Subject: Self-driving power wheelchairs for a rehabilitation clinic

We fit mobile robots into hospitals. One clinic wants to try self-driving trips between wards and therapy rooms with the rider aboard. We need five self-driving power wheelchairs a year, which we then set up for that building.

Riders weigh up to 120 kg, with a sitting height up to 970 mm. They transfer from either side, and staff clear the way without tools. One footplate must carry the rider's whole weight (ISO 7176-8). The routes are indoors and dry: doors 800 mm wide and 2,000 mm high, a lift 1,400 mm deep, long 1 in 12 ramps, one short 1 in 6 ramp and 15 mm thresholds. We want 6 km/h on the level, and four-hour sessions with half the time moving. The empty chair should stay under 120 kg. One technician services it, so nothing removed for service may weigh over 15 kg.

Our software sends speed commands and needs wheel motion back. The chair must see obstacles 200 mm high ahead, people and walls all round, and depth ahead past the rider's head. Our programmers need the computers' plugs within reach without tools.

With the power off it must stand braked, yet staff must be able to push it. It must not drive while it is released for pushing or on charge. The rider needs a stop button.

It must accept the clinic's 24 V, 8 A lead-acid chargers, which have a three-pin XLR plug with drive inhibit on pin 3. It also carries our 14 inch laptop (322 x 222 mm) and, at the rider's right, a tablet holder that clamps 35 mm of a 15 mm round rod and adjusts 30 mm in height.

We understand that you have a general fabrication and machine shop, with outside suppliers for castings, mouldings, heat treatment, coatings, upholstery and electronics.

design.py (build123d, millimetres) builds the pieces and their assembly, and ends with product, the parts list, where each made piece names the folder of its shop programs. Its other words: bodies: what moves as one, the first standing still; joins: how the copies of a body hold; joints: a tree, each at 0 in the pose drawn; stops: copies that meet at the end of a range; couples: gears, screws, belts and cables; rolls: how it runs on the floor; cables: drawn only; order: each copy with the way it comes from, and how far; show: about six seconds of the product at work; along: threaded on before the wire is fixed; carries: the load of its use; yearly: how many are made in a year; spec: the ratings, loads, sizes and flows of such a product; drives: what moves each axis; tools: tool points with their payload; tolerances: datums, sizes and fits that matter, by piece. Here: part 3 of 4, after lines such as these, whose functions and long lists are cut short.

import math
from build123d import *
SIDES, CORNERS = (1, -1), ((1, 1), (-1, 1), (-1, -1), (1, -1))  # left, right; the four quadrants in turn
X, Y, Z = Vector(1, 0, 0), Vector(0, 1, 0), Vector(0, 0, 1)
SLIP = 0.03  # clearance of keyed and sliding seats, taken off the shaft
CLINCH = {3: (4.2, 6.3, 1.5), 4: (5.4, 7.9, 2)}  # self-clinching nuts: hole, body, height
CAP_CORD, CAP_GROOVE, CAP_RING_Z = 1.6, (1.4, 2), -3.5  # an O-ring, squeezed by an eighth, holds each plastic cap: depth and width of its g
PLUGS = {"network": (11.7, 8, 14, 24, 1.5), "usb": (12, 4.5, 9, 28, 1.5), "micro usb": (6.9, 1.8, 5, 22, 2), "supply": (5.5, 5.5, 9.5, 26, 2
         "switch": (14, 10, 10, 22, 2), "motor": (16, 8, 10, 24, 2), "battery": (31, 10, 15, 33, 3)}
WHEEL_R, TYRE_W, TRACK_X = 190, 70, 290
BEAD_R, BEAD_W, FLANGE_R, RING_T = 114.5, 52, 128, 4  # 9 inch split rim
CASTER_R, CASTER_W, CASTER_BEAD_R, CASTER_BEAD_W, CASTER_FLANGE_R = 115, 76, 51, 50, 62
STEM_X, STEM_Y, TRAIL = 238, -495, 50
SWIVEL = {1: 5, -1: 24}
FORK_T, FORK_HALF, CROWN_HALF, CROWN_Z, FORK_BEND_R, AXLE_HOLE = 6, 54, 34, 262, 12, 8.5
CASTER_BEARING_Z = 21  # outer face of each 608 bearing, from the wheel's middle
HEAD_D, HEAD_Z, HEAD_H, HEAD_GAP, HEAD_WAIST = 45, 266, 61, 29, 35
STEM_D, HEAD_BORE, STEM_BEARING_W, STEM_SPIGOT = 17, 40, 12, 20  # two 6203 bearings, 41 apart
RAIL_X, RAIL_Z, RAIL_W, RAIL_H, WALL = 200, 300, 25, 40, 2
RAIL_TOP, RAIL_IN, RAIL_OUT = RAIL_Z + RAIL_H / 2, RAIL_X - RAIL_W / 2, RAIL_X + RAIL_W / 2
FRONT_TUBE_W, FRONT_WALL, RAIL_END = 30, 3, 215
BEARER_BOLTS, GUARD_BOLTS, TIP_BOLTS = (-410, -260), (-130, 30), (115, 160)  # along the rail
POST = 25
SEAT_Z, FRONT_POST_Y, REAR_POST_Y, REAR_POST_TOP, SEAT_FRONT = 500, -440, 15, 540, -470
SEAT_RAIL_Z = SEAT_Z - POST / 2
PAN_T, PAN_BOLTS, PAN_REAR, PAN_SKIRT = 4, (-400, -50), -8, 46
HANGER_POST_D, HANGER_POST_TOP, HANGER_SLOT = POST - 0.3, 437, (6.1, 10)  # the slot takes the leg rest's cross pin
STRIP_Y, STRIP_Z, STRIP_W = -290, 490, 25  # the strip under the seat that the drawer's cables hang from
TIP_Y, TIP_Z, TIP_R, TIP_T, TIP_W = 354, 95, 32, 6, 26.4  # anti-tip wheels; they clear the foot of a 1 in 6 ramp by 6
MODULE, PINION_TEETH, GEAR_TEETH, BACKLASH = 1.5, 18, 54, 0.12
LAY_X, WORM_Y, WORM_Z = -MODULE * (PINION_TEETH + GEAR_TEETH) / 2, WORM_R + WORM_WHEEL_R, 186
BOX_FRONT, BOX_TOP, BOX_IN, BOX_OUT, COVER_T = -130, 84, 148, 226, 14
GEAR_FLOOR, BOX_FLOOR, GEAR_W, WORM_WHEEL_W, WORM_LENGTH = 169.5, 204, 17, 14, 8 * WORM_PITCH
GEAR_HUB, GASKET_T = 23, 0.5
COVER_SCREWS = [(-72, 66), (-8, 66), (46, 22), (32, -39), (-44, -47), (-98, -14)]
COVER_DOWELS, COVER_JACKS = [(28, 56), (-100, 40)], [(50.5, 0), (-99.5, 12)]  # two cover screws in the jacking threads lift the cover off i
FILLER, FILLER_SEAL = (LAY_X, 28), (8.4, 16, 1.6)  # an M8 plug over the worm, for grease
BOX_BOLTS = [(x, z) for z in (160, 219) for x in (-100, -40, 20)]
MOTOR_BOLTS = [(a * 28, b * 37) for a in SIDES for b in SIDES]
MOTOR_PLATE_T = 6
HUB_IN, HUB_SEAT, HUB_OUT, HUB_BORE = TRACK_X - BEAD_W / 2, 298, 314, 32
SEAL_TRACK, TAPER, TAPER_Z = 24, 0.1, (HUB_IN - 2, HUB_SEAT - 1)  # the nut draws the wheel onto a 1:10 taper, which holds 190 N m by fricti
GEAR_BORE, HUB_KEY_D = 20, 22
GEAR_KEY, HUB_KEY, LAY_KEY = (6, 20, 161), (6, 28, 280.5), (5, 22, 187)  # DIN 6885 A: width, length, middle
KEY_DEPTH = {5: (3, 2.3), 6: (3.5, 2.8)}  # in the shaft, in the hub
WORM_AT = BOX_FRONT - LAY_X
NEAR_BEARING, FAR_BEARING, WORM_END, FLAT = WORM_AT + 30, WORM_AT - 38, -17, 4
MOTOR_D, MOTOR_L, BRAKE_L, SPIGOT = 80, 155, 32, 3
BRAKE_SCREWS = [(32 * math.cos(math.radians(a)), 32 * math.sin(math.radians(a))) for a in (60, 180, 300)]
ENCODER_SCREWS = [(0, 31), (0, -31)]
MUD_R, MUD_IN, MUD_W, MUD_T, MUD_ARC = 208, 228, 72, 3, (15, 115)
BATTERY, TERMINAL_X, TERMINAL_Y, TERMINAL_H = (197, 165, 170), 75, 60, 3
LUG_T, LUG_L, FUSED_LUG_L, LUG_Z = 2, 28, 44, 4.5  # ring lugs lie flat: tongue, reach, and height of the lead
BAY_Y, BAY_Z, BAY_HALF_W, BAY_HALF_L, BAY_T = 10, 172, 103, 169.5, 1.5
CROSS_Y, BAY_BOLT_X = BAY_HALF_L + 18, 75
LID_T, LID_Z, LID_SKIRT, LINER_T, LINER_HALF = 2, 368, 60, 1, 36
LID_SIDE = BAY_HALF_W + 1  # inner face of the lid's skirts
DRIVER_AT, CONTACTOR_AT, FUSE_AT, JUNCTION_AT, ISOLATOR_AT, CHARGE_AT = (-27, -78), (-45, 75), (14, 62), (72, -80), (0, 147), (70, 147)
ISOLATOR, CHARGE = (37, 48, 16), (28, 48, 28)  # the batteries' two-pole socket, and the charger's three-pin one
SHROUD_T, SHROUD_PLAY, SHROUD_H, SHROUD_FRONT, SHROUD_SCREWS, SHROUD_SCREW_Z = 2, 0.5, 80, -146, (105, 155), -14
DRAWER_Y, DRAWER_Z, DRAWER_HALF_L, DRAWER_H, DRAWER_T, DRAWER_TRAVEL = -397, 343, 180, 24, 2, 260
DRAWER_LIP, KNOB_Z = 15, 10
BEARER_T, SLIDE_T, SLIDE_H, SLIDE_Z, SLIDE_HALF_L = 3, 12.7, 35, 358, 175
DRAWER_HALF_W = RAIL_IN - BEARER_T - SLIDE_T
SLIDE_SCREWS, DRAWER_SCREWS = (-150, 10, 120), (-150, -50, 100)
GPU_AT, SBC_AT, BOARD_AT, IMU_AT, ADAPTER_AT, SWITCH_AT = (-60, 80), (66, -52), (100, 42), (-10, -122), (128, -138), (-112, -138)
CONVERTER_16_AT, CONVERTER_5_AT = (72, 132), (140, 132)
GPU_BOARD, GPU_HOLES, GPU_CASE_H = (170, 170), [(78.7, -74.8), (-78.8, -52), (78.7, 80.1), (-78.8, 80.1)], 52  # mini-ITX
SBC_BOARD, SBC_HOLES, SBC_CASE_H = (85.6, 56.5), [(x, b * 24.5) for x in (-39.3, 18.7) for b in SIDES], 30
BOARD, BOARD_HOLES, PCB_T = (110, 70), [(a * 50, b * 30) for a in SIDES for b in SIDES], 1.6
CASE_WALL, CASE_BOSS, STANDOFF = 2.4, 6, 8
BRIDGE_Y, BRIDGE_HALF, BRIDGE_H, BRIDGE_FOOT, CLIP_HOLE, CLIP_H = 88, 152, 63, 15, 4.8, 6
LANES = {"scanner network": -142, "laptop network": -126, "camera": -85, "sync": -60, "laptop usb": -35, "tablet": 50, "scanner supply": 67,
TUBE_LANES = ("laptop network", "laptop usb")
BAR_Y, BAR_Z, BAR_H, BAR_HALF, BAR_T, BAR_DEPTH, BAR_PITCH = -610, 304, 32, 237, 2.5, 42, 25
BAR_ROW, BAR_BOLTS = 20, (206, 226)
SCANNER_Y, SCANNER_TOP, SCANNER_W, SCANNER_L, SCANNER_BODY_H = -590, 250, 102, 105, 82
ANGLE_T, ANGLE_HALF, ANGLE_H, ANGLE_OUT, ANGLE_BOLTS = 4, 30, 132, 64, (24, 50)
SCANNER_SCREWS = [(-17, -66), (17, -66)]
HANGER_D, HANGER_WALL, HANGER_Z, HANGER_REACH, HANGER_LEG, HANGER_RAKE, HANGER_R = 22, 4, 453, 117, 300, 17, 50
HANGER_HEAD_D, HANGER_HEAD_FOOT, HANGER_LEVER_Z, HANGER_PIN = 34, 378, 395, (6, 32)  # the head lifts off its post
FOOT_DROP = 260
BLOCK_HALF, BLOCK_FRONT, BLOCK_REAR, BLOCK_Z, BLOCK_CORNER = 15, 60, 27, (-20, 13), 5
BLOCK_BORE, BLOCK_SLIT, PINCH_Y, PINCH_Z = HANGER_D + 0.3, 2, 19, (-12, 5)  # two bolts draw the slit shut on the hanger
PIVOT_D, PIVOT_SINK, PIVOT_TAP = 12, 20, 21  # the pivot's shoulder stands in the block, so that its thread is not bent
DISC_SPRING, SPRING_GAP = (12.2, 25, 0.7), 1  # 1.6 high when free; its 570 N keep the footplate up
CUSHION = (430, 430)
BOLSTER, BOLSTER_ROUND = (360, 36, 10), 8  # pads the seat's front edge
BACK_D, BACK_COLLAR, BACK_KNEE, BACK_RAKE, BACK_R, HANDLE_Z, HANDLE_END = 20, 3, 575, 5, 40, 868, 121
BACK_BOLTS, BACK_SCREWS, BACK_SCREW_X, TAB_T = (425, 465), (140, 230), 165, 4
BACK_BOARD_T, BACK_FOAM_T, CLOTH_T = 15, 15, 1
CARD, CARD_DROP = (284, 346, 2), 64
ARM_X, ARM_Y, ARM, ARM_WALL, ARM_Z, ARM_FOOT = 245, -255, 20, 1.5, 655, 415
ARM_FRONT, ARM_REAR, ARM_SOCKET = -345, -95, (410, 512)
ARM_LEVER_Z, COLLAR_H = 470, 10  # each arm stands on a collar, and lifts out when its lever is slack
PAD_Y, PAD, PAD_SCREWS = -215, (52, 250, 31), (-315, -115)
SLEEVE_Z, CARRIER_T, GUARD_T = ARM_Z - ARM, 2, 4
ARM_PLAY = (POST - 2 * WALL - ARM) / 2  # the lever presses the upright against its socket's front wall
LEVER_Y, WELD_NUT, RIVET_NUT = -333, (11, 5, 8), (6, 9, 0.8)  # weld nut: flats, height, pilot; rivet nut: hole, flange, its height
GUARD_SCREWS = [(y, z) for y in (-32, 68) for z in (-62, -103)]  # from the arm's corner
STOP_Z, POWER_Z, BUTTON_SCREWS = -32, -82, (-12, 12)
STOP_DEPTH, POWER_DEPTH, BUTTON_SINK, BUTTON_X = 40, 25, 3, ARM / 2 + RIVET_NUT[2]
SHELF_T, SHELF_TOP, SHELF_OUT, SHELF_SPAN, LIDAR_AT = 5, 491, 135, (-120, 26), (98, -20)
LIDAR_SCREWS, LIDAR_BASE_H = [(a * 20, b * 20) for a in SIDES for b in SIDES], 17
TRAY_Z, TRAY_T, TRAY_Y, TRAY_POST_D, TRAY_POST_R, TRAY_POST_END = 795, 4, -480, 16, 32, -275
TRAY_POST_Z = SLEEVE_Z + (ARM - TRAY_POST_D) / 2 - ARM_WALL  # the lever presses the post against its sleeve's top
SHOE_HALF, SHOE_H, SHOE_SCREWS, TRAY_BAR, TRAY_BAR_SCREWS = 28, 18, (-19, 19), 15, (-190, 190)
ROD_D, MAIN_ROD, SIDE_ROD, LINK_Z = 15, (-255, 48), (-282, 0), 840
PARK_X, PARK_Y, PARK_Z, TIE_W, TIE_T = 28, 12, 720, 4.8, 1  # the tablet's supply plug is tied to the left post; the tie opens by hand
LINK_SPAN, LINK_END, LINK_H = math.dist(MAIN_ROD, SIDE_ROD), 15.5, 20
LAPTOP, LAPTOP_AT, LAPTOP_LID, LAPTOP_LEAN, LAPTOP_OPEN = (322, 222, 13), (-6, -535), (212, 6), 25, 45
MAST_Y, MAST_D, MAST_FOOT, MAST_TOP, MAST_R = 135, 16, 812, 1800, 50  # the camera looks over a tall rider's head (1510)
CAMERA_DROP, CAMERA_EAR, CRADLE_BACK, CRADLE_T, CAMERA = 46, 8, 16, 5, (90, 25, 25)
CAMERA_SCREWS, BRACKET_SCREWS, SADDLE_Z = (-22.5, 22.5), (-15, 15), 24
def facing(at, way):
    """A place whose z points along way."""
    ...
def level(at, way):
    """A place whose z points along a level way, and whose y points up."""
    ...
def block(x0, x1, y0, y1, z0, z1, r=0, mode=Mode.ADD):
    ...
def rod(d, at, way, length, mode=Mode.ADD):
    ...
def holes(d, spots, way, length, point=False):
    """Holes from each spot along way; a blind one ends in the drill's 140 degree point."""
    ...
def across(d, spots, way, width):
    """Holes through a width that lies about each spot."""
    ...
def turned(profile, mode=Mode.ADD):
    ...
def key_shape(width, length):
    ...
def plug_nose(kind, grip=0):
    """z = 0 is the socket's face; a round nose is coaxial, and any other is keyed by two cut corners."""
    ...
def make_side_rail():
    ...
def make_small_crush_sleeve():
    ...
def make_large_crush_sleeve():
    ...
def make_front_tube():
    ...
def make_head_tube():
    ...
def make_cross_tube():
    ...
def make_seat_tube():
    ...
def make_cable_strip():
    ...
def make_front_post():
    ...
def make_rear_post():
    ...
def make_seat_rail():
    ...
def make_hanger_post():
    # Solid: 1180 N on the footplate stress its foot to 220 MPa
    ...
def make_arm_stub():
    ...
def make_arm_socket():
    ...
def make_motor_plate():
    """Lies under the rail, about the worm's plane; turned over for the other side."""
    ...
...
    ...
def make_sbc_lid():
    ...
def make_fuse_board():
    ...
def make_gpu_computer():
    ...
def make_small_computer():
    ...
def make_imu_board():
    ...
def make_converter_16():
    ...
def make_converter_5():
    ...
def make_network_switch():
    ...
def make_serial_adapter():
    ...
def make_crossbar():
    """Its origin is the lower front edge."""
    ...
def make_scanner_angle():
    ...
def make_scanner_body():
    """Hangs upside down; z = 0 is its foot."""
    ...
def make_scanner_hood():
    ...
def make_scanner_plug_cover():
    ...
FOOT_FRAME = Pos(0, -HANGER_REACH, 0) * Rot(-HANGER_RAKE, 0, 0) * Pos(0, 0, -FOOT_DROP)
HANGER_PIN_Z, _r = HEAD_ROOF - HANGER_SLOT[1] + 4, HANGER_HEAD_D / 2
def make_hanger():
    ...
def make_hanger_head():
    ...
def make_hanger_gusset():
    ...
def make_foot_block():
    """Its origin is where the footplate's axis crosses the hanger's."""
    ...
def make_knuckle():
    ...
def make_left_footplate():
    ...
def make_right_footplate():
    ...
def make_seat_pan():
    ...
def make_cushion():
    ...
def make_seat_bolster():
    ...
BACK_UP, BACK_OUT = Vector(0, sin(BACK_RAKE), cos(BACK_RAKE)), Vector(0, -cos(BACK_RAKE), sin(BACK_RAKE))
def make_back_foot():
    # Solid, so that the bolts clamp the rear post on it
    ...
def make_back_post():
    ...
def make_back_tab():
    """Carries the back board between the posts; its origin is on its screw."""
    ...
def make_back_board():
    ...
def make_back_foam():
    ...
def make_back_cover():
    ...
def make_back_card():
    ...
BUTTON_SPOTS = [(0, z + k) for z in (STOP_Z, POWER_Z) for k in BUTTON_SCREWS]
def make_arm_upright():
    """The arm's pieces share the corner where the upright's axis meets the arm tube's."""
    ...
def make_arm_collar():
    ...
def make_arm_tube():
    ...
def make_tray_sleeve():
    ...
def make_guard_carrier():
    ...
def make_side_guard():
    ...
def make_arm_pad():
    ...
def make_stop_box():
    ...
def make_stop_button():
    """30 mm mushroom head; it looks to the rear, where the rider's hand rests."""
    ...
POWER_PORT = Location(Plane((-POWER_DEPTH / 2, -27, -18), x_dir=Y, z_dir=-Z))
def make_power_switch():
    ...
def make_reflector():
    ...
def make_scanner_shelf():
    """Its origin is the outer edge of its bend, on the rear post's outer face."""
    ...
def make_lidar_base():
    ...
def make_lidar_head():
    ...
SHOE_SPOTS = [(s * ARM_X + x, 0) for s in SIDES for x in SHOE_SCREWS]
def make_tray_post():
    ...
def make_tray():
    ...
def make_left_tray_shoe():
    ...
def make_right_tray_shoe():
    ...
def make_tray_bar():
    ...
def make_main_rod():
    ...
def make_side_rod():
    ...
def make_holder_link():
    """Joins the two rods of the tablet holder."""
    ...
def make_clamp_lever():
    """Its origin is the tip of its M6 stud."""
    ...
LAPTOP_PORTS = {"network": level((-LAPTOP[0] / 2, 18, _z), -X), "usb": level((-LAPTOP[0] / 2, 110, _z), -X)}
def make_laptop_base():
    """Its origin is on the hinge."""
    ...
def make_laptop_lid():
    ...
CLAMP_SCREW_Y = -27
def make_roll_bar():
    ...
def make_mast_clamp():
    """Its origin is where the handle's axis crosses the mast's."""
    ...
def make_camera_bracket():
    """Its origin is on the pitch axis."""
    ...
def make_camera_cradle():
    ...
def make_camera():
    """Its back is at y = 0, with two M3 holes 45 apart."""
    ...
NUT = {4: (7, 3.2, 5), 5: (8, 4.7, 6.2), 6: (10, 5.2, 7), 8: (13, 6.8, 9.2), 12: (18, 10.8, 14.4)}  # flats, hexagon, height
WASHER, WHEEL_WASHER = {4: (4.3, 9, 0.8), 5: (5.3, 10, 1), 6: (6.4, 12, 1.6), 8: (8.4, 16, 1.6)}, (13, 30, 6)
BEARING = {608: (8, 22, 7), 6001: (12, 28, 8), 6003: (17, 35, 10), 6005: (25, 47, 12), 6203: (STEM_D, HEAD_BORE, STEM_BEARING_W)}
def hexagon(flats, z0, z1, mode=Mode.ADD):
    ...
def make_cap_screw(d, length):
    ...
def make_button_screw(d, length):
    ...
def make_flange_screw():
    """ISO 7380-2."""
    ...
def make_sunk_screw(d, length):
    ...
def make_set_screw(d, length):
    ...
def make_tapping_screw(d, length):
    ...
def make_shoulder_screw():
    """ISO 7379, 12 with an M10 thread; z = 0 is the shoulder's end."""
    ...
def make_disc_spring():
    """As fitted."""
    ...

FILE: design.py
def make_clinch_nut(d):
    with BuildPart() as part:
        hole, body, h = CLINCH[d]
        turned([(d / 2, -0.9), (hole / 2, -0.9), (hole / 2, 0), (body / 2, 0), (body / 2, h), (d / 2, h)])
    return part.part


def make_weld_nut():
    with BuildPart() as part:
        flats, h, pilot = WELD_NUT
        hexagon(flats, 0, h)
        rod(pilot, (0, 0, 0), -Z, 0.8)
        across(6, [(0, 0, 0)], Z, 2 * h)
    return part.part


def make_rivet_nut():
    with BuildPart() as part:
        hole, flange, h = RIVET_NUT
        turned([(2, -8), (hole / 2, -8, 0.4), (hole / 2, 0), (flange / 2, 0), (flange / 2, h), (2, h)])
    return part.part


def make_o_ring(bore, cord):
    with BuildPart() as part:
        Torus((bore + cord) / 2, cord / 2)
    return part.part


def make_lock_nut(d):
    with BuildPart() as part:
        flats, h, top = NUT[d]
        hexagon(flats, 0, h)
        turned([(d / 2, 0), (flats / 2, 0), (flats * 0.6, 0.12 * d), (flats * 0.6, h - 0.12 * d), (flats / 2, h), (d / 2, h)], Mode.INTERSECT)
        turned([(d / 2, h), (flats * 0.47, h), (flats * 0.4, top), (d / 2, top)])
    return part.part


def make_ring(bore, d, height):
    with BuildPart() as part:
        rod(d, (0, 0, 0), Z, height)
        holes(bore, [(0, 0, 0)], Z, height)
    return part.part


def make_bearing(number):
    """Its inner and its outer ring."""
    bore, d, width = BEARING[number]
    race = bore + 0.32 * (d - bore)
    with BuildPart() as outer:
        turned([(race / 2 + 0.3, 0), (d / 2, 0, 0.3), (d / 2, width, 0.3), (race / 2 + 0.3, width)])
    return make_ring(bore, race, width), outer.part


def make_lip_seal(bore, d):
    with BuildPart() as part:
        turned([(bore / 2 + 1, 7), (d / 2, 7), (d / 2, 0, 0.4), (d / 2 - 1.5, 0), (d / 2 - 1.5, 5.5), (bore / 2 + 2.2, 5.5), (bore / 2 + 1.8, 1), (bore / 2 + 0.6, 1), (bore / 2, 2), (bore / 2, 2.6)])
    return part.part


def make_key(key):
    with BuildPart() as part:
        extrude(Plane((0, 0, 0), x_dir=Y, z_dir=X) * key_shape(*key[:2]), key[0])
    return part.part


def make_dowel(d, length):
    with BuildPart() as part:
        turned([(0, 0), (d / 2, 0, 0.1 * d), (d / 2, length, 0.1 * d), (0, length)])
    return part.part


def make_plug(kind):
    """z = 0 is the socket's face, and the lead leaves toward +z."""
    w, h, _, length, wall = PLUGS[kind]
    with BuildPart() as part:
        if w == h:
            turned([(0, 0), (w / 2 + wall, 0, 1), (w / 2 + wall, 0.6 * length), (w / 2, length), (0, length)])
        else:
            block(-w / 2 - wall, w / 2 + wall, -h / 2 - wall, h / 2 + wall, 0, length, wall)
            chamfer(part.edges().group_by(Axis.Z)[-1], wall / 2)
        add(plug_nose(kind, 0.03))
    return part.part


def make_plug_tie():
    w, _, _, length, wall = PLUGS["supply"]
    grip, x = w + 2 * wall, 0.6 * length - PARK_X - TIE_W
    with BuildPart() as part:
        rod(TRAY_POST_D + 2 * TIE_T, (0, 0, -TIE_W / 2), Z, TIE_W)
        rod(grip + 2 * TIE_T, (x, PARK_Y, 0), X, TIE_W)
        block(x, -TRAY_POST_D / 4, PARK_Y - grip / 2 - 4.5, PARK_Y - grip / 2 - 0.3, -2.5, 2.5, 0.5)
        across(TRAY_POST_D, [(0, 0, 0)], Z, 2 * TIE_W)
        holes(grip, [(x, PARK_Y, 0)], X, TIE_W)
    return part.part


def make_tube_plug(w, h, wall):
    """z = 0 is the tube's end."""
    with BuildPart() as part:
        block(-w / 2, w / 2, -h / 2, h / 2, 0, 5, 5)
        fillet(part.edges().group_by(Axis.Z)[-1], 3.5)
        a, b = w / 2 - wall + 0.02, h / 2 - wall + 0.02  # its soft ribs, as fitted
        block(-a, a, -b, b, -11, 0, 1.5)
    return part.part


def make_round_plug(d, wall):
    with BuildPart() as part:
        r = d / 2 - wall + 0.02  # its soft ribs, as fitted
        turned([(0, -11), (r, -11, 1), (r, 0), (d / 2, 0), (d / 2, 4, 1.5), (0, 4)])
    return part.part


# ---------------------------------------------------------------- Places

def drive(s, z, x=0, y=0, turn=0):
    """On a side's drive unit; z points outward."""
    return Location(Plane((s * z, x, WHEEL_R + y), x_dir=Y * s, z_dir=X * s)) * Rot(0, 0, turn)


def motor(s, z, x=0, y=0, turning=False):
    """On a side's motor axis; z points forward, and the fixed parts' leads look inward."""
    return Location(Plane((s * WORM_Z, BOX_FRONT - z, WHEEL_R + WORM_Y), x_dir=X, z_dir=-Y)) * Rot(0, 0, 0 if turning or s > 0 else 180) * Pos(x, y, 0)


def stem(s, z):
    return Pos(s * STEM_X, STEM_Y, CROWN_Z + z) * Rot(0, 0, SWIVEL[s])


def caster(s, z, way=1):
    return stem(s, 0) * Pos(0, TRAIL, -FORK_DROP) * Rot(0, 90 * way, 0) * Pos(0, 0, z)


def hanger(s):
    return Pos(s * RAIL_X, STEM_Y, HANGER_Z)


def foot(s):
    return hanger(s) * FOOT_FRAME


def arm(s, x=0, y=0, z=0):
    return Pos(s * (ARM_X + x), ARM_Y + y, ARM_Z + z)


def back(z, x=0, y=0):
    """On the backrest; z points forward from the posts' axes."""
    return Location(Plane((0, REAR_POST_Y, BACK_KNEE), x_dir=X, z_dir=BACK_OUT)) * Pos(x, y, z)


def in_drawer(p, z=0):
    return Pos(p[0], DRAWER_Y + p[1], DRAWER_Z + DRAWER_T + z)


def on_lid(p, z=0):
    return Pos(p[0], BAY_Y + p[1], LID_Z + LID_T + z)


def on_tray(p, z=0):
    return Pos(p[0], TRAY_Y + p[1], TRAY_Z + z)


def turn_to(way):
    return facing((0, 0, 0), way)


FLIP = Rot(180, 0, 0)
AXLE_TURN = 180 / GEAR_TEETH  # a gap of the gear faces the pinion
LINK = Pos(SIDE_ROD[0], TRAY_Y + SIDE_ROD[1], LINK_Z) * Rot(0, 0, math.degrees(math.atan2(MAIN_ROD[1] - SIDE_ROD[1], MAIN_ROD[0] - SIDE_ROD[0])))
LAPTOP_HINGE = Pos(*LAPTOP_AT, TRAY_Z + TRAY_T + LAPTOP[2] + LAPTOP_LID[1] / 2)
SHELF = Pos(RAIL_OUT, REAR_POST_Y, SHELF_TOP)
LIDAR = SHELF * Pos(*LIDAR_AT, 0)
PITCH = Pos(0, MAST_Y, MAST_TOP - CAMERA_DROP)
SCANNER = Pos(0, SCANNER_Y, SCANNER_TOP)
BAY_BOLTS = [(a * BAY_BOLT_X, BAY_Y + b * CROSS_Y) for a in SIDES for b in SIDES]
PAN_SPOTS = [(s * RAIL_X, y) for s in SIDES for y in PAN_BOLTS]
MOUNTS = {lane: Pos(x, FRONT_POST_Y, SEAT_Z - POST) if lane in TUBE_LANES else Pos(x, STRIP_Y, STRIP_Z) for lane, x in LANES.items()}
ANGLE_SPOTS = [s * (SCANNER_W / 2 + x) for s in SIDES for x in ANGLE_BOLTS]
CASE_SCREWS = lid_spots(GPU_AT, case_corners(GPU_BOARD), GPU_CASE_H) + lid_spots(SBC_AT, case_corners(SBC_BOARD), SBC_CASE_H)
DRIVER, CONTACTOR, FUSE, BATTERY_SOCKET, CHARGE_SOCKET = (on_lid(p) for p in (DRIVER_AT, CONTACTOR_AT, FUSE_AT, ISOLATOR_AT, CHARGE_AT))
JUNCTION_BOARD = on_lid(JUNCTION_AT, STANDOFF - LID_T) * Rot(0, 0, 90)
SKIRT_SPOTS = [on_lid((s * LID_SIDE, y), SHROUD_SCREW_Z) * turn_to(X * s) for s in SIDES for y in SHROUD_SCREWS]
BATTERIES = [Pos(0, BAY_Y - s * (BATTERY[1] / 2 + 0.1), BAY_Z + BAY_T) * Rot(0, 0, 90 - 90 * s) for s in SIDES]
# Each pole with the way that its lead leaves: the two ends of the link, minus, plus
POLES = [BATTERIES[k] * Pos(a * TERMINAL_X, TERMINAL_Y, BATTERY[2] + TERMINAL_H) * Rot(0, 0, turn) for k, a, turn in ((0, -1, -90), (1, 1, 90), (0, 1, -25), (1, -1, 180))]
GPU, SBC, NETWORK = in_drawer(GPU_AT, CASE_BOSS), in_drawer(SBC_AT, CASE_BOSS), in_drawer(SWITCH_AT)
POWER_SWITCH = arm(-1, BUTTON_X, 0, POWER_Z)
PARKED = level((ARM_X - PARK_X, TRAY_Y + PARK_Y, PARK_Z), X)
PLUGGED = {"network": [NETWORK * SWITCH_PORTS[k] for k in (0, 1, 2, 4)] + [GPU * GPU_PORTS["network"], SBC * SBC_NETWORK, LAPTOP_HINGE * LAPTOP_PORTS["network"]],
           "usb": [GPU * GPU_PORTS["usb"]] + [SBC * SBC_USB[k] for k in (0, 1, 3)] + [LAPTOP_HINGE * LAPTOP_PORTS["usb"]],
           "micro usb": [GPU * GPU_PORTS["micro usb"]], "supply": [GPU * GPU_PORTS["supply"], SBC * SBC_SUPPLY, NETWORK * SWITCH_SUPPLY, PARKED],
           "switch": [POWER_SWITCH * POWER_PORT], "motor": [motor(s, 0) * MOTOR_PORT for s in SIDES], "battery": [BATTERY_SOCKET * ISOLATOR_PORT]}


def copies(shape, places):
    return [place * shape for place in places]


if __name__ == "__main__":
    rings = {number: make_bearing(number) for number in BEARING}
    m8x45, m6x40, m5x16, m4x12, m4x8, m3x6 = make_cap_screw(8, 45), make_cap_screw(6, 40), make_button_screw(5, 16), make_cap_screw(4, 12), make_button_screw(4, 8), make_cap_screw(3, 6)
    nut, clinch_nut, washer = {d: make_lock_nut(d) for d in NUT}, {d: make_clinch_nut(d) for d in CLINCH}, {d: make_ring(*WASHER[d]) for d in WASHER}
    set_screw, clamp_lever, standoff, cable_clip = make_set_screw(6, 8), make_clamp_lever(), make_ring(3, 4.2, STANDOFF), make_cable_clip()
    stem_bearings = [stem(s, STEM_SEAT + z) for s in SIDES for z in (0, STEM_BEARING_W + HEAD_GAP)]
    tip_axle = lambda s, inward: facing((s * (RAIL_OUT - inward), TIP_Y, TIP_Z), X * -s)
    caster_bearings = [caster(s, CASTER_BEARING_Z - 7, way) for s in SIDES for way in SIDES]
    worm_bearings = [motor(s, z) for s in SIDES for z in (FAR_BEARING, NEAR_BEARING)]
    lay_bearings = [drive(s, z, LAY_X) for s in SIDES for z in (BOX_FLOOR, BOX_IN - 8)]
    assembly = Compound(children=[
        *copies(make_side_rail(), [Pos(s * RAIL_X, 0, RAIL_Z) for s in SIDES]),  # Side rail

        Pos(0, STEM_Y, RAIL_Z) * make_front_tube(),  # Front tube-1
        *copies(make_head_tube(), [Pos(s * STEM_X, STEM_Y, HEAD_Z) for s in SIDES]),  # Head tube
        *copies(make_cross_tube(), [Pos(0, BAY_Y - s * CROSS_Y, RAIL_TOP - POST / 2) for s in SIDES]),  # Cross tube
        *copies(make_small_crush_sleeve(), [facing((s * RAIL_X, y, RAIL_Z), X) for s in SIDES for y in BEARER_BOLTS + GUARD_BOLTS] + [Pos(*p, RAIL_TOP - POST / 2) for p in BAY_BOLTS] + [Pos(*p, SEAT_RAIL_Z) for p in PAN_SPOTS]),  # Small crush sleeve
        *copies(make_large_crush_sleeve(), [facing((s * RAIL_X, y, RAIL_Z), X) for s in SIDES for y in TIP_BOLTS]),  # Large crush sleeve
        *copies(make_motor_plate(), [Pos(s * WORM_Z, 0, WHEEL_R + BOX_TOP + MOTOR_PLATE_T / 2) * Rot(0, 90 - 90 * s, 0) for s in SIDES]),  # Motor plate
        *copies(make_hanger_post(), [Pos(s * RAIL_X, STEM_Y, RAIL_TOP) for s in SIDES]),  # Hanger post
        *copies(make_front_post(), [Pos(s * RAIL_X, FRONT_POST_Y, RAIL_TOP) for s in SIDES]),  # Front post
        *copies(make_rear_post(), [Pos(s * RAIL_X, REAR_POST_Y, RAIL_TOP) for s in SIDES]),  # Rear post
        *copies(make_seat_rail(), [Pos(s * RAIL_X, 0, SEAT_RAIL_Z) for s in SIDES]),  # Seat rail
        Pos(0, FRONT_POST_Y, SEAT_RAIL_Z) * make_seat_tube(),  # Seat tube-1
        Pos(0, STRIP_Y, STRIP_Z) * make_cable_strip(),  # Cable strip-1
        *copies(make_arm_stub(), [Pos(s * (RAIL_OUT + ARM_X - POST / 2) / 2, ARM_Y, SEAT_RAIL_Z) for s in SIDES]),  # Arm stub
        *copies(make_arm_socket(), [Pos(s * ARM_X, ARM_Y + ARM_PLAY, ARM_SOCKET[0]) for s in SIDES]),  # Arm socket
        *copies(make_tube_plug(RAIL_W, RAIL_H, WALL), [Pos(s * RAIL_X, RAIL_END, RAIL_Z) * Rot(-90, 0, 0) for s in SIDES]),  # Rail plug
        *copies(make_tube_plug(POST, POST, WALL), [Pos(s * RAIL_X, SEAT_FRONT, SEAT_RAIL_Z) * Rot(90, 0, 0) for s in SIDES]),  # Seat plug
        *copies(make_tip_arm(), [Pos(s * (RAIL_OUT + TIP_T / 2), 0, RAIL_Z) for s in SIDES]),  # Tip arm
        *copies(m8x45, [facing((s * (RAIL_OUT + TIP_T), y, RAIL_Z), X * s) for s in SIDES for y in TIP_BOLTS]),  # Tip arm bolt
        *copies(nut[8], [facing((s * RAIL_IN, y, RAIL_Z), X * -s) for s in SIDES for y in TIP_BOLTS]),  # Tip arm nut
        *copies(make_tip_wheel(), [tip_axle(s, (SPACER_L - TIP_W) / 2) for s in SIDES]),  # Tip wheel
        *copies(washer[8], [tip_axle(s, SPACER_L) for s in SIDES]),  # Tip axle washer
        *copies(m8x45, [tip_axle(s, SPACER_L + WASHER[8][2]) for s in SIDES]),  # Tip axle
        *copies(nut[8], [facing((s * (RAIL_OUT + TIP_T), TIP_Y, TIP_Z), X * s) for s in SIDES]),  # Tip axle nut

        *copies(make_fork(), [stem(s, 0) for s in SIDES]),  # Fork
        *copies(make_stem(), [stem(s, 0) for s in SIDES]),  # Stem
        *copies(rings[6203][0], stem_bearings),  # Stem bearing inner
        *copies(rings[6203][1], stem_bearings),  # Stem bearing outer
        *copies(make_stem_spacer(), [stem(s, STEM_SEAT + STEM_BEARING_W) for s in SIDES]),  # Stem spacer
        *copies(make_flange_screw(), [stem(s, STEM_TOP) for s in SIDES]),  # Stem screw
        *copies(make_o_ring(37.1, CAP_CORD), [stem(s, STEM_SEAT + HEAD_H + CAP_RING_Z) for s in SIDES]),  # Head cap ring
        *copies(make_head_cap(), [stem(s, STEM_SEAT + HEAD_H) for s in SIDES]),  # Head cap
        *copies(make_caster_rim(), [caster(s, 0, s) for s in SIDES]),  # Caster rim
        *copies(make_caster_ring(), [caster(s, -CASTER_BEAD_W / 2 - RING_T, s) for s in SIDES]),  # Caster ring
        *copies(m4x12, [caster(s, -CASTER_BEAD_W / 2 - RING_T, s) * Pos(*p, 0) * FLIP for s in SIDES for p in CASTER_SCREWS]),  # Caster ring screw
        *copies(make_caster_tyre(), [caster(s, 0) for s in SIDES]),  # Caster tyre
        *copies(rings[608][0], caster_bearings),  # Caster bearing inner
        *copies(rings[608][1], caster_bearings),  # Caster bearing outer
        *copies(make_hub_spacer(), [caster(s, 7 - CASTER_BEARING_Z) for s in SIDES]),  # Hub spacer
        *copies(make_axle_spacer(), [caster(s, CASTER_BEARING_Z, way) for s in SIDES for way in SIDES] + [tip_axle(s, 0) for s in SIDES]),  # Axle spacer
        *copies(make_cap_screw(8, 120), [caster(s, FORK_HALF, s) for s in SIDES]),  # Caster axle
        *copies(nut[8], [caster(s, FORK_HALF, -s) for s in SIDES]),  # Caster axle nut

        drive(1, BOX_IN) * make_left_gear_housing(),  # Left gear housing-1
        drive(-1, BOX_IN) * make_right_gear_housing(),  # Right gear housing-1
        *copies(make_cover_gasket(), [drive(s, BOX_IN - GASKET_T / 2) * Rot(0, 90 - 90 * s, 0) for s in SIDES]),  # Cover gasket
        drive(1, BOX_IN - GASKET_T) * make_left_gear_cover(),  # Left gear cover-1
        drive(-1, BOX_IN - GASKET_T) * make_right_gear_cover(),  # Right gear cover-1
        *copies(make_dowel(DOWEL, 16), [drive(s, BOX_IN - 8, *p) for s in SIDES for p in COVER_DOWELS]),  # Cover dowel
        *copies(make_cap_screw(5, 25), [drive(s, BOX_IN - GASKET_T - COVER_T, *p) * FLIP for s in SIDES for p in COVER_SCREWS]),  # Cover screw
        *copies(make_ring(*FILLER_SEAL), [drive(s, BOX_OUT, *FILLER) for s in SIDES]),  # Filler washer
        *copies(make_button_screw(8, 12), [drive(s, BOX_OUT + FILLER_SEAL[2], *FILLER) for s in SIDES]),  # Filler screw
        *copies(make_cap_screw(6, 18), [Pos(s * z, x, WHEEL_R + BOX_TOP + MOTOR_PLATE_T) for s in SIDES for x, z in BOX_BOLTS]),  # Gearbox bolt
        *copies(make_worm(), [motor(s, WORM_AT, turning=True) for s in SIDES]),  # Worm
        *copies(rings[6001][0], worm_bearings),  # Worm bearing inner
        *copies(rings[6001][1], worm_bearings),  # Worm bearing outer
        *copies(make_seal_sleeve(), [motor(s, NEAR_BEARING + 8) for s in SIDES]),  # Seal sleeve
        *copies(make_o_ring(26, 1), [motor(s, NEAR_BEARING + 8 + SLEEVE_RING_Z) for s in SIDES]),  # Sleeve ring
        *copies(make_lip_seal(12, 24), [motor(s, NEAR_BEARING + 9) for s in SIDES]),  # Input seal
        *copies(make_coupling(), [motor(s, WORM_END - 11, turning=True) for s in SIDES]),  # Coupling
        *copies(make_layshaft(), [drive(s, BOX_IN, LAY_X) for s in SIDES]),  # Layshaft
        *copies(make_worm_wheel(), [drive(s, WORM_Z, LAY_X) for s in SIDES]),  # Worm wheel
        *copies(make_key(LAY_KEY), [drive(s, LAY_KEY[2], LAY_X) * Pos(8 - KEY_DEPTH[5][0], 0, 0) for s in SIDES]),  # Layshaft key
        *copies(make_ring(12, 18, 1), [drive(s, BOX_FLOOR - 1, LAY_X) for s in SIDES]),  # Layshaft shim
        *copies(rings[6001][0], lay_bearings),  # Layshaft bearing inner
        *copies(rings[6001][1], lay_bearings),  # Layshaft bearing outer
        *copies(make_axle(), [drive(s, BOX_IN, turn=AXLE_TURN) for s in SIDES]),  # Axle
        *copies(make_output_gear(), [drive(s, BOX_IN + 1, turn=AXLE_TURN) for s in SIDES]),  # Output gear
        *copies(make_key(GEAR_KEY), [drive(s, GEAR_KEY[2], turn=AXLE_TURN) * Pos(GEAR_BORE / 2 - KEY_DEPTH[6][0], 0, 0) for s in SIDES]),  # Gear key
        *copies(make_ring(17, 24, 1), [drive(s, BOX_IN) for s in SIDES]),  # Axle shim
        *copies(rings[6005][0], [drive(s, BOX_FLOOR) for s in SIDES]),  # Main bearing inner
        *copies(rings[6005][1], [drive(s, BOX_FLOOR) for s in SIDES]),  # Main bearing outer
        *copies(rings[6003][0], [drive(s, BOX_IN - 10) for s in SIDES]),  # Tail bearing inner
        *copies(rings[6003][1], [drive(s, BOX_IN - 10) for s in SIDES]),  # Tail bearing outer
        *copies(make_lip_seal(SEAL_TRACK, SEAL_SEAT), [drive(s, BOX_OUT - 7.5) for s in SIDES]),  # Output seal
        *copies(make_motor_stator(), [motor(s, 0) for s in SIDES]),  # Motor stator
        *copies(make_motor_rotor(), [motor(s, 0, turning=True) for s in SIDES]),  # Motor rotor
        *copies(make_cap_screw(5, 20), [motor(s, 8, *p) for s in SIDES for p in MOTOR_BOLTS]),  # Motor screw
        *copies(make_brake_body(), [motor(s, MOTOR_L) for s in SIDES]),  # Brake body
        *copies(make_brake_disc(), [motor(s, MOTOR_L, turning=True) for s in SIDES]),  # Brake disc
        *copies(make_cap_screw(4, 40), [motor(s, MOTOR_L + BRAKE_L, *p) for s in SIDES for p in BRAKE_SCREWS]),  # Brake screw
        *copies(make_encoder_body(), [motor(s, MOTOR_L + BRAKE_L) for s in SIDES]),  # Encoder body
        *copies(make_encoder_hub(), [motor(s, MOTOR_L + BRAKE_L, turning=True) for s in SIDES]),  # Encoder hub
        *copies(m3x6, [motor(s, MOTOR_L + BRAKE_L + 1, *p) for s in SIDES for p in ENCODER_SCREWS]),  # Encoder screw
        *copies(make_key(HUB_KEY), [drive(s, HUB_KEY[2], turn=AXLE_TURN) * Pos(HUB_KEY_D / 2 - KEY_DEPTH[6][0], 0, 0) for s in SIDES]),  # Hub key
        *copies(make_drive_rim(), [drive(s, HUB_IN, turn=AXLE_TURN) for s in SIDES]),  # Drive rim
        *copies(make_drive_tyre(), [drive(s, TRACK_X) for s in SIDES]),  # Drive tyre
        *copies(make_rim_ring(), [drive(s, HUB_IN - RING_T, turn=AXLE_TURN) for s in SIDES]),  # Rim ring
        *copies(m4x12, [drive(s, HUB_IN - RING_T, turn=AXLE_TURN) * Pos(*p, 0) * FLIP for s in SIDES for p in RIM_SCREWS]),  # Rim screw
        *copies(make_ring(*WHEEL_WASHER), [drive(s, HUB_SEAT) for s in SIDES]),  # Wheel washer
        *copies(nut[12], [drive(s, HUB_SEAT + WHEEL_WASHER[2]) for s in SIDES]),  # Wheel nut
        *copies(make_hub_cap(), [drive(s, HUB_OUT) for s in SIDES]),  # Hub cap
        *copies(make_o_ring(29.1, CAP_CORD), [drive(s, HUB_OUT + CAP_RING_Z) for s in SIDES]),  # Hub cap ring
        drive(1, MUD_IN) * make_left_mudguard(),  # Left mudguard-1
        drive(-1, MUD_IN) * make_right_mudguard(),  # Right mudguard-1
        *copies(make_mudguard_spacer(), [facing((s * RAIL_OUT, y, RAIL_Z), X * s) for s in SIDES for y in GUARD_BOLTS]),  # Mudguard spacer
        *copies(washer[6], [facing((s * (MUD_IN + MUD_T), y, RAIL_Z), X * s) for s in SIDES for y in GUARD_BOLTS]),  # Mudguard washer
        *copies(make_cap_screw(6, 55), [facing((s * (MUD_IN + MUD_T + WASHER[6][2]), y, RAIL_Z), X * s) for s in SIDES for y in GUARD_BOLTS]),  # Mudguard bolt
        *copies(nut[6], [facing((s * RAIL_IN, y, RAIL_Z), X * -s) for s in SIDES for y in GUARD_BOLTS]),  # Mudguard nut

        Pos(0, BAY_Y, BAY_Z) * make_battery_box(),  # Battery box-1
        *copies(make_box_corner(), [Pos(a * BAY_HALF_W, BAY_Y + b * BAY_HALF_L, BAY_Z + 63) * Rot(0, 0, 90 * k) for k, (a, b) in enumerate(CORNERS)]),  # Box corner
        *copies(make_battery_buffer(), [Location(Plane((a * (BAY_HALF_W - BAY_T), BAY_Y + b * BATTERY[1] / 2, BUFFER_Z), x_dir=Y, z_dir=X * -a)) for a in SIDES for b in SIDES]
                + [Location(Plane((0, BAY_Y + b * (BAY_HALF_L - BAY_T), BUFFER_Z), x_dir=X, z_dir=Y * -b)) for b in SIDES]),  # Battery buffer
        *copies(make_battery(), BATTERIES),  # Battery
        *copies(make_lug(LUG_L), POLES[:3]),  # Battery lug
        POLES[3] * make_lug(FUSED_LUG_L, fused=True),  # Fused lug-1
        *copies(make_cap_screw(6, 12), [place * Pos(0, 0, LUG_T) for place in POLES]),  # Terminal screw
        Pos(0, BAY_Y, LID_Z) * make_battery_lid(),  # Battery lid-1
        Pos(0, BAY_Y, LID_Z) * make_lid_liner(),  # Lid liner-1
        *copies(clinch_nut[4], [on_lid(p, -LID_T) * FLIP for p in POWER_SPOTS] + [place * FLIP for place in SKIRT_SPOTS]),  # Lid nut
        *copies(clinch_nut[3], [on_lid(p, -LID_T) * FLIP for p in CHARGE_SPOTS + ISOLATOR_SPOTS]),  # Socket nut
        *copies(make_battery_pad(), [Pos(0, BAY_Y - s * y, LID_Z) for s in SIDES for y in BATTERY_PADS]),  # Battery pad
        *copies(m6x40, [Pos(*p, RAIL_TOP + BAY_T + LID_T) for p in BAY_BOLTS]),  # Battery box bolt
        *copies(nut[6], [Pos(*p, RAIL_TOP - POST) * FLIP for p in BAY_BOLTS]),  # Battery box nut
        on_lid((0, 0), -LID_T) * LID_PORT * make_grommet(),  # Grommet-1
        DRIVER * make_motor_driver(),  # Motor driver-1
        CONTACTOR * make_contactor(),  # Contactor-1
        FUSE * make_main_fuse(),  # Main fuse-1
        *copies(make_cap_screw(4, 8), [on_lid(p, 3) for p in POWER_SPOTS]),  # Lid screw
        CHARGE_SOCKET * make_charge_socket(),  # Charge socket-1
        *copies(make_cap_screw(3, 8), [on_lid(p, 3) for p in CHARGE_SPOTS]),  # Charge socket screw
        BATTERY_SOCKET * make_battery_socket(),  # Battery socket-1
        *copies(make_cap_screw(3, 20), [on_lid(p, ISOLATOR[2]) for p in ISOLATOR_SPOTS]),  # Battery socket screw
        *copies(standoff, [on_lid(p, -LID_T) for p in JUNCTION_SPOTS]),  # Lid standoff
        JUNCTION_BOARD * make_junction_board(),  # Junction board-1
        *copies(m3x6, [on_lid(p, STANDOFF - LID_T + PCB_T) for p in JUNCTION_SPOTS]),  # Junction screw
        on_lid((0, 0)) * Rot(0, 0, 90) * make_shroud(),  # Shroud-1
        *copies(m4x8, [place * Pos(0, 0, LID_T + SHROUD_PLAY + SHROUD_T) for place in SKIRT_SPOTS]),  # Shroud screw

        Pos(RAIL_IN, 0, RAIL_Z) * make_left_bearer(),  # Left bearer-1
        Pos(-RAIL_IN, 0, RAIL_Z) * make_right_bearer(),  # Right bearer-1
        *copies(m6x40, [facing((s * (RAIL_IN - BEARER_T), y, RAIL_Z), X * -s) for s in SIDES for y in BEARER_BOLTS]),  # Bearer bolt
        *copies(nut[6], [facing((s * RAIL_OUT, y, RAIL_Z), X * s) for s in SIDES for y in BEARER_BOLTS]),  # Bearer nut
        *copies(make_slide_channel(), [Pos(s * (RAIL_IN - BEARER_T), DRAWER_Y, SLIDE_Z) * Rot(0, 90 - 90 * s, 0) for s in SIDES]),  # Slide channel
        *copies(make_slide_runner(), [Pos(s * (RAIL_IN - BEARER_T), DRAWER_Y, SLIDE_Z) * Rot(0, 90 - 90 * s, 0) for s in SIDES]),  # Slide runner
        *copies(m4x8, [facing((s * RAIL_IN, DRAWER_Y + y, SLIDE_Z), X * s) for s in SIDES for y in SLIDE_SCREWS]),  # Slide screw
        in_drawer((0, 0), -DRAWER_T) * make_drawer(),  # Drawer-1
        *copies(m4x8, [facing((s * (DRAWER_HALF_W - DRAWER_T), DRAWER_Y + y, SLIDE_Z), X * -s) for s in SIDES for y in DRAWER_SCREWS]),  # Drawer screw
        facing((0, DRAWER_Y - DRAWER_HALF_L, DRAWER_Z + KNOB_Z), -Y) * make_drawer_knob(),  # Drawer knob-1
        facing((0, DRAWER_Y - DRAWER_HALF_L + DRAWER_T, DRAWER_Z + KNOB_Z), Y) * m3x6,  # Knob screw-1
        *copies(standoff, [in_drawer(p, -DRAWER_T) for p in STANDOFF_SPOTS]),  # Standoff
        *copies(clinch_nut[3], [in_drawer(p, -DRAWER_T) * FLIP for p in DRAWER_NUTS]),  # Drawer nut
        in_drawer(BOARD_AT, STANDOFF - DRAWER_T) * make_fuse_board(),  # Fuse board-1
        in_drawer(IMU_AT, STANDOFF - DRAWER_T) * make_imu_board(),  # IMU board-1
        *copies(m3x6, [in_drawer(p, STANDOFF - DRAWER_T + PCB_T) for p in STANDOFF_SPOTS]),  # Board screw
        in_drawer(GPU_AT) * make_gpu_case(),  # GPU case-1
        GPU * make_gpu_computer(),  # GPU computer-1
        in_drawer(GPU_AT, GPU_CASE_H) * make_gpu_lid(),  # GPU lid-1
        in_drawer(SBC_AT) * make_sbc_case(),  # SBC case-1
        SBC * make_small_computer(),  # Small computer-1
        in_drawer(SBC_AT, SBC_CASE_H) * make_sbc_lid(),  # SBC lid-1
        *copies(make_cap_screw(3, 12), [in_drawer(p, CASE_BOSS + PCB_T) for p in COMPUTER_SPOTS]),  # Computer screw
        *copies(make_tapping_screw(2.9, 9.5), [in_drawer(p, p[2] + CASE_WALL) for p in CASE_SCREWS]),  # Case screw
        in_drawer(CONVERTER_16_AT) * make_converter_16(),  # Converter 16 V-1
        in_drawer(CONVERTER_5_AT) * make_converter_5(),  # Converter 5 V-1
        *copies(m3x6, [in_drawer(p, 2) for p in CONVERTER_SPOTS]),  # Converter screw
        NETWORK * make_network_switch(),  # Network switch-1
        *copies(m3x6, [in_drawer(p, 2) for p in SWITCH_SPOTS]),  # Network switch screw
        in_drawer(ADAPTER_AT) * make_serial_adapter(),  # Serial adapter-1
        in_drawer((0, BRIDGE_Y)) * make_cable_bridge(),  # Cable bridge-1
        *copies(m3x6, [in_drawer(p, DRAWER_T) for p in BRIDGE_SPOTS]),  # Bridge screw
        *copies(cable_clip, [in_drawer((x, BRIDGE_Y), BRIDGE_H) for x in LANES.values()]),  # Cable clip

        Pos(0, BAR_Y, BAR_Z) * make_crossbar(),  # Crossbar-1
        *copies(m5x16, [facing((s * x, BAR_Y, BAR_Z + BAR_ROW), -Y) for s in SIDES for x in BAR_BOLTS]),  # Crossbar bolt
        *copies(nut[5], [facing((s * x, BAR_Y + BAR_T + BEARER_T, BAR_Z + BAR_ROW), Y) for s in SIDES for x in BAR_BOLTS]),  # Crossbar nut
        *copies(make_scanner_angle(), [Pos(s * SCANNER_W / 2, SCANNER_Y, BAR_Z) * Rot(0, 0, 90 - 90 * s) for s in SIDES]),  # Scanner angle
        *copies(m5x16, [Pos(x, SCANNER_Y, BAR_Z - ANGLE_T) * FLIP for x in ANGLE_SPOTS]),  # Angle bolt
        *copies(nut[5], [Pos(x, SCANNER_Y, BAR_Z + BAR_T) for x in ANGLE_SPOTS]),  # Angle nut
        SCANNER * make_scanner_body(),  # Scanner body-1
        SCANNER * Pos(0, 0, -SCANNER_BODY_H) * make_scanner_hood(),  # Scanner hood-1
        SCANNER * make_scanner_plug_cover(),  # Scanner plug cover-1
        *copies(make_cap_screw(5, 12), [SCANNER * facing((s * (SCANNER_W / 2 + ANGLE_T), y, z), X * s) for s in SIDES for y, z in SCANNER_SCREWS]),  # Scanner screw

        *copies(make_hanger(), [hanger(s) for s in SIDES]),  # Hanger
        *copies(make_hanger_head(), [hanger(s) for s in SIDES]),  # Hanger head
        *copies(make_hanger_gusset(), [hanger(s) for s in SIDES]),  # Hanger gusset
        *copies(make_dowel(*HANGER_PIN), [hanger(s) * facing((-HANGER_PIN[1] / 2, 0, HANGER_PIN_Z), X) for s in SIDES]),  # Hanger pin
        *copies(clamp_lever, [level((s * (RAIL_X + HANGER_POST_D / 2), STEM_Y, HANGER_LEVER_Z), X * s) * Rot(0, 0, -90 * s) for s in SIDES]),  # Hanger lever
        *copies(make_round_plug(HANGER_D, HANGER_WALL), [foot(s) * Pos(0, 0, FOOT_DROP - HANGER_LEG) * FLIP for s in SIDES]),  # Hanger plug
        *copies(make_foot_block(), [foot(s) for s in SIDES]),  # Foot block
        *copies(m6x40, [foot(s) * facing((s * BLOCK_HALF, PINCH_Y, z), X * s) for s in SIDES for z in PINCH_Z]),  # Foot block bolt
        *copies(nut[6], [foot(s) * facing((-s * BLOCK_HALF, PINCH_Y, z), X * -s) for s in SIDES for z in PINCH_Z]),  # Foot block nut
        *copies(make_disc_spring(), [foot(s) * facing((0, -BLOCK_FRONT, 0), -Y) for s in SIDES]),  # Footplate spring
        *copies(make_knuckle(), [foot(s) * Pos(0, -BLOCK_FRONT - SPRING_GAP, 0) * Rot(90, 0, 0) for s in SIDES]),  # Knuckle
        foot(1) * make_left_footplate(),  # Left footplate-1
        foot(-1) * make_right_footplate(),  # Right footplate-1
        *copies(make_shoulder_screw(), [foot(s) * facing((0, PIVOT_SINK - BLOCK_FRONT, 0), -Y) for s in SIDES]),  # Footplate pivot

        Pos(0, 0, SEAT_Z) * make_seat_pan(),  # Seat pan-1
        *copies(make_button_screw(6, 40), [Pos(*p, SEAT_Z + PAN_T) for p in PAN_SPOTS]),  # Pan bolt
        *copies(nut[6], [Pos(*p, SEAT_Z - POST) * FLIP for p in PAN_SPOTS]),  # Pan nut
        *copies(cable_clip, [place * FLIP for place in MOUNTS.values()]),  # Cable mount
        Pos(0, SEAT_FRONT - 2 + CUSHION[1] / 2, SEAT_Z + PAN_T) * make_cushion(),  # Cushion-1
        level((0, SEAT_FRONT, SEAT_Z + PAN_T - PAN_SKIRT + BOLSTER[1] / 2 + 1), -Y) * make_seat_bolster(),  # Seat bolster-1
        *copies(make_back_post(), [Pos(s * RAIL_X, REAR_POST_Y, BACK_KNEE) for s in SIDES]),  # Back post
        *copies(make_back_foot(), [Pos(s * RAIL_X, REAR_POST_Y, REAR_POST_TOP) for s in SIDES]),  # Back foot
        *copies(m6x40, [facing((s * (RAIL_OUT + SHELF_T * (s > 0)), REAR_POST_Y, z), X * s) for s in SIDES for z in BACK_BOLTS]),  # Back bolt
        *copies(nut[6], [facing((s * RAIL_IN, REAR_POST_Y, z), X * -s) for s in SIDES for z in BACK_BOLTS]),  # Back nut
        *copies(make_back_tab(), [back(0, s * BACK_SCREW_X, h) * Rot(0, 0, 90 - 90 * s) for s in SIDES for h in BACK_SCREWS]),  # Back tab
        back(TAB_T / 2) * make_back_board(),  # Back board-1
        back(TAB_T / 2 + BACK_BOARD_T) * make_back_foam(),  # Back foam-1
        back(TAB_T / 2 + BACK_BOARD_T) * make_back_cover(),  # Back cover-1
        back(TAB_T / 2 + BACK_BOARD_T + BACK_FOAM_T + CLOTH_T, 0, -CARD_DROP) * make_back_card(),  # Back card-1
        *copies(make_tapping_screw(4.2, 16), [back(-TAB_T / 2, s * BACK_SCREW_X, h) * FLIP for s in SIDES for h in BACK_SCREWS]),  # Back screw
        SHELF * make_scanner_shelf(),  # Scanner shelf-1
        LIDAR * make_lidar_base(),  # Lidar base-1
        LIDAR * Pos(0, 0, LIDAR_BASE_H) * make_lidar_head(),  # Lidar head-1
        *copies(make_cap_screw(3, 8), [LIDAR * Pos(*p, -SHELF_T) * FLIP for p in LIDAR_SCREWS]),  # Lidar screw

        *copies(make_arm_upright(), [arm(s) for s in SIDES]),  # Arm upright
        *copies(make_arm_tube(), [arm(s) for s in SIDES]),  # Arm tube
        *copies(make_tray_sleeve(), [arm(s, z=-ARM) for s in SIDES]),  # Tray sleeve
        *copies(make_guard_carrier(), [arm(s, -ARM / 2 - CARRIER_T / 2) for s in SIDES]),  # Guard carrier
        *copies(make_tube_plug(ARM, ARM, ARM_WALL), [Pos(s * ARM_X, y, z) * Rot(a, 0, 0) for s in SIDES for y, z, a in ((ARM_FRONT, ARM_Z, 90), (ARM_REAR, ARM_Z, -90), (ARM_Y, ARM_FOOT, 180))]),  # Arm plug

        *copies(clinch_nut[4], [arm(s, -ARM / 2, *p) * turn_to(X * s) for s in SIDES for p in GUARD_SCREWS]),  # Guard nut
        *copies(make_side_guard(), [arm(s, -ARM / 2 - CARRIER_T - GUARD_T / 2) for s in SIDES]),  # Side guard
        *copies(m4x8, [arm(s, -ARM / 2 - CARRIER_T - GUARD_T, *p) * turn_to(X * -s) for s in SIDES for p in GUARD_SCREWS]),  # Guard screw
        *copies(make_arm_collar(), [Pos(s * ARM_X, ARM_Y + ARM_PLAY, ARM_SOCKET[1]) for s in SIDES]),  # Arm collar
        *copies(clamp_lever, [level((s * ARM_X, ARM_Y + ARM / 2, ARM_LEVER_Z), Y) * Rot(0, 0, 180) for s in SIDES]),  # Arm lever
        *copies(make_arm_pad(), [Pos(s * ARM_X, PAD_Y, ARM_Z + ARM / 2) for s in SIDES]),  # Arm pad
        *copies(make_cap_screw(5, 12), [Pos(s * ARM_X, y, ARM_Z + ARM / 2 - ARM_WALL) * FLIP for s in SIDES for y in PAD_SCREWS]),  # Pad screw
        *copies(make_rivet_nut(), [arm(-1, ARM / 2, *p) * turn_to(-X) for p in BUTTON_SPOTS]),  # Rivet nut
        arm(-1, BUTTON_X, 0, STOP_Z) * make_stop_box(),  # Stop box-1
        arm(-1, BUTTON_X + STOP_DEPTH / 2, 21, STOP_Z) * turn_to(Y) * make_stop_button(),  # Stop button-1
        *copies(make_cap_screw(4, 45), [arm(-1, BUTTON_X + STOP_DEPTH - BUTTON_SINK, 0, STOP_Z + z) * turn_to(-X) for z in BUTTON_SCREWS]),  # Stop box screw
        POWER_SWITCH * make_power_switch(),  # Power switch-1
        *copies(make_cap_screw(4, 30), [arm(-1, BUTTON_X + POWER_DEPTH - BUTTON_SINK, 0, POWER_Z + z) * turn_to(-X) for z in BUTTON_SCREWS]),  # Power switch screw
        *copies(make_reflector(), [arm(s, 3.5 - ARM / 2, 125, -100) for s in SIDES]),  # Reflector

        *copies(make_tray_post(), [Pos(s * ARM_X, TRAY_Y, TRAY_POST_Z) for s in SIDES]),  # Tray post
        *copies(make_weld_nut(), [Pos(s * ARM_X, LEVER_Y, SLEEVE_Z - ARM / 2) * FLIP for s in SIDES] + [facing((s * ARM_X, ARM_Y + ARM_PLAY + POST / 2, ARM_LEVER_Z), Y) for s in SIDES]),  # Weld nut
        *copies(clamp_lever, [Pos(s * ARM_X, LEVER_Y, TRAY_POST_Z - TRAY_POST_D / 2) * FLIP for s in SIDES]),  # Tray lever
        on_tray((0, 0)) * make_tray(),  # Tray-1
        on_tray((ARM_X, 0)) * make_left_tray_shoe(),  # Left tray shoe-1
        on_tray((-ARM_X, 0)) * make_right_tray_shoe(),  # Right tray shoe-1
        *copies(make_sunk_screw(4, 12), [on_tray(p, TRAY_T - 0.1) for p in SHOE_SPOTS]),  # Shoe screw
        *copies(clamp_lever, [on_tray((s * ARM_X, TRAY_POST_D / 2), -SHOE_H / 2) * level((0, 0, 0), Y) * Rot(0, 0, -90 * s) for s in SIDES]),  # Shoe lever
        on_tray((0, 0), -TRAY_BAR / 2) * make_tray_bar(),  # Tray bar-1
        *copies(make_sunk_screw(4, 12), [on_tray((x, 0), TRAY_T - 0.1) for x in TRAY_BAR_SCREWS]),  # Tray bar screw
        on_tray(MAIN_ROD, TRAY_T) * make_main_rod(),  # Main rod-1
        on_tray(MAIN_ROD) * FLIP * make_cap_screw(6, 16),  # Rod screw-1
        on_tray(SIDE_ROD, TRAY_T) * make_side_rod(),  # Side rod-1
        LINK * make_holder_link(),  # Holder link-1
        LINK * facing((SLIP - ROD_D / 2 - 8, 0, LINK_H / 2), -X) * set_screw,  # Link set screw-1
        LINK * Location(Plane((LINK_SPAN + ROD_D / 2 - SLIP, 0, LINK_H / 2), x_dir=Y, z_dir=X)) * clamp_lever,  # Clamp lever-1
        LAPTOP_HINGE * make_laptop_base(),  # Laptop base-1
        LAPTOP_HINGE * Rot(LAPTOP_LEAN, 0, 0) * make_laptop_lid(),  # Laptop lid-1

        *copies(make_mast_clamp(), [Pos(s * RAIL_X, MAST_Y, HANDLE_Z) for s in SIDES]),  # Mast clamp
        *copies(make_set_screw(6, 10), [Pos(s * RAIL_X, MAST_Y + CLAMP_SCREW_Y, HANDLE_Z + BACK_D / 2 + 10) for s in SIDES]),  # Handle set screw
        *copies(set_screw, [facing((s * RAIL_X, MAST_Y + MAST_D / 2 + 8, HANDLE_Z + z), Y) for s in SIDES for z in (-10, 10)]),  # Mast set screw
        Pos(0, MAST_Y, MAST_TOP) * make_roll_bar(),  # Roll bar-1
        *copies(make_round_plug(MAST_D, WALL), [Pos(s * RAIL_X, MAST_Y, MAST_FOOT) * FLIP for s in SIDES]),  # Mast plug
        PITCH * make_camera_bracket(),  # Camera bracket-1
        *copies(make_cap_screw(4, 40), [Pos(x, MAST_Y, MAST_TOP + MAST_D / 2) for x in BRACKET_SCREWS]),  # Bracket bolt
        *copies(washer[4], [PITCH * Pos(x, 0, SADDLE_Z) * FLIP for x in BRACKET_SCREWS]),  # Bracket washer
        *copies(nut[4], [PITCH * Pos(x, 0, SADDLE_Z - WASHER[4][2]) * FLIP for x in BRACKET_SCREWS]),  # Bracket nut
        PITCH * make_camera_cradle(),  # Camera cradle-1
        PITCH * Pos(0, -CRADLE_BACK - CRADLE_T, 0) * make_camera(),  # Camera-1
        *copies(make_cap_screw(3, 8), [PITCH * facing((x, -CRADLE_BACK, 0), Y) for x in CAMERA_SCREWS]),  # Camera screw
        PITCH * facing((-CAMERA_EAR / 2, 0, 0), -X) * make_cap_screw(5, 25),  # Pitch bolt-1
        PITCH * facing((1.5 * CAMERA_EAR, 0, 0), X) * washer[5],  # Pitch washer-1
        PITCH * facing((1.5 * CAMERA_EAR + WASHER[5][2], 0, 0), X) * nut[5],  # Pitch nut-1

        *copies(make_plug("network"), PLUGGED["network"]),  # Network plug
        *copies(make_plug("usb"), PLUGGED["usb"]),  # USB plug
        *copies(make_plug("micro usb"), PLUGGED["micro usb"]),  # Micro USB plug
        *copies(make_plug("supply"), PLUGGED["supply"]),  # Supply plug
        Pos(ARM_X, TRAY_Y, PARK_Z) * make_plug_tie(),  # Plug tie-1
        *copies(make_plug("switch"), PLUGGED["switch"]),  # Switch plug
        *copies(make_plug("motor"), PLUGGED["motor"]),  # Motor plug
        *copies(make_plug("battery"), PLUGGED["battery"]),  # Battery plug
    ])


# ---------------------------------------------------------------- The product

STEEL, ALLOY, SHEET_ALLOY, GEAR_STEEL, BLACK = "mild steel S235", "aluminium 6061-T6", "aluminium 5052-H32", "alloy steel 42CrMo4", "#161616 paint"
FRAME_STEEL, DARK = "structural steel S355", "#161616 plastic"


def made(material, finish, *names):
    return {name: {"folder": name.lower().replace(" ", "_"), "material": material, "finish": finish} for name in names}


def standard(bought, *names, **more):
    return {name: {"bought": bought, **more} for name in names}


def unit(bought, finish, material, grams, *threads):
    return {"bought": bought, "finish": finish, "material": material, "grams": grams, **({"threads": [t for group in threads for t in group]} if threads else {})}


def tapped(d, spots, way, depth):
    pitch = {3: 0.5, 4: 0.7, 5: 0.8, 6: 1}[d]
    return [{"male": False, "d": d, "pitch": pitch, "from": list(p), "to": list(Vector(p) + way * depth)} for p in spots]


def stud(d, pitch, start, end):
    return [{"male": True, "d": d, "pitch": pitch, "from": [0, 0, start], "to": [0, 0, end]}]


def n(name, first=1, last=None):
    """The copies first to last of a piece."""
    return [f"{name}-{k}" for k in range(first, (last or first) + 1)]


def per(name, s, each=1):
    """A side's copies: the left ones come first."""
    return n(name, 1 + each * (s < 0), each * (1 + (s < 0)))


def one(name, s):
    return per(name, s)[0]


def both(name, each=1):
    return n(name, 1, 2 * each)


def hand(s):
    return "left" if s > 0 else "right"


def handed(name, s):
    return f"{hand(s).title()} {name}-1"


def at(place):
    return list(place.position)


def axis(place):
    return list(place.z_axis.direction)


def put(names, way=None, travel=40, **more):
    return {"put": [names] if isinstance(names, str) else names, **({"from": list(way), "travel": travel} if way is not None else {}), **more}


def group(name, *steps):
    return {"group": name, "steps": list(steps)}


def rings_of(name, k):
    return [f"{name} inner-{k}", f"{name} outer-{k}"]


MOTOR, BRAKE = "brushed DC motor 24 V 500 W 3000 rpm, 1.6 N m", "spring-applied brake 24 V 11 W 3 N m with hand release and its NC interlock contact"
ENCODER, SLIDE = "hollow-shaft incremental encoder 50 mm, 360 pulses, 5 V", "ball-bearing drawer slide 35 x 350, three-quarter extension, with lock-in latch"
LMS, RPLIDAR, NOTEBOOK = "2D laser scanner LMS151, 24 V 8 W, 270 deg, 50 m", "360 deg laser scanner RPLIDAR A2 with brushless motor, 5 V 2 W, 18 m", "14 inch laptop with torque hinge"
STOP = "emergency stop station 22 mm, two NC contacts, 24 V 6 A"
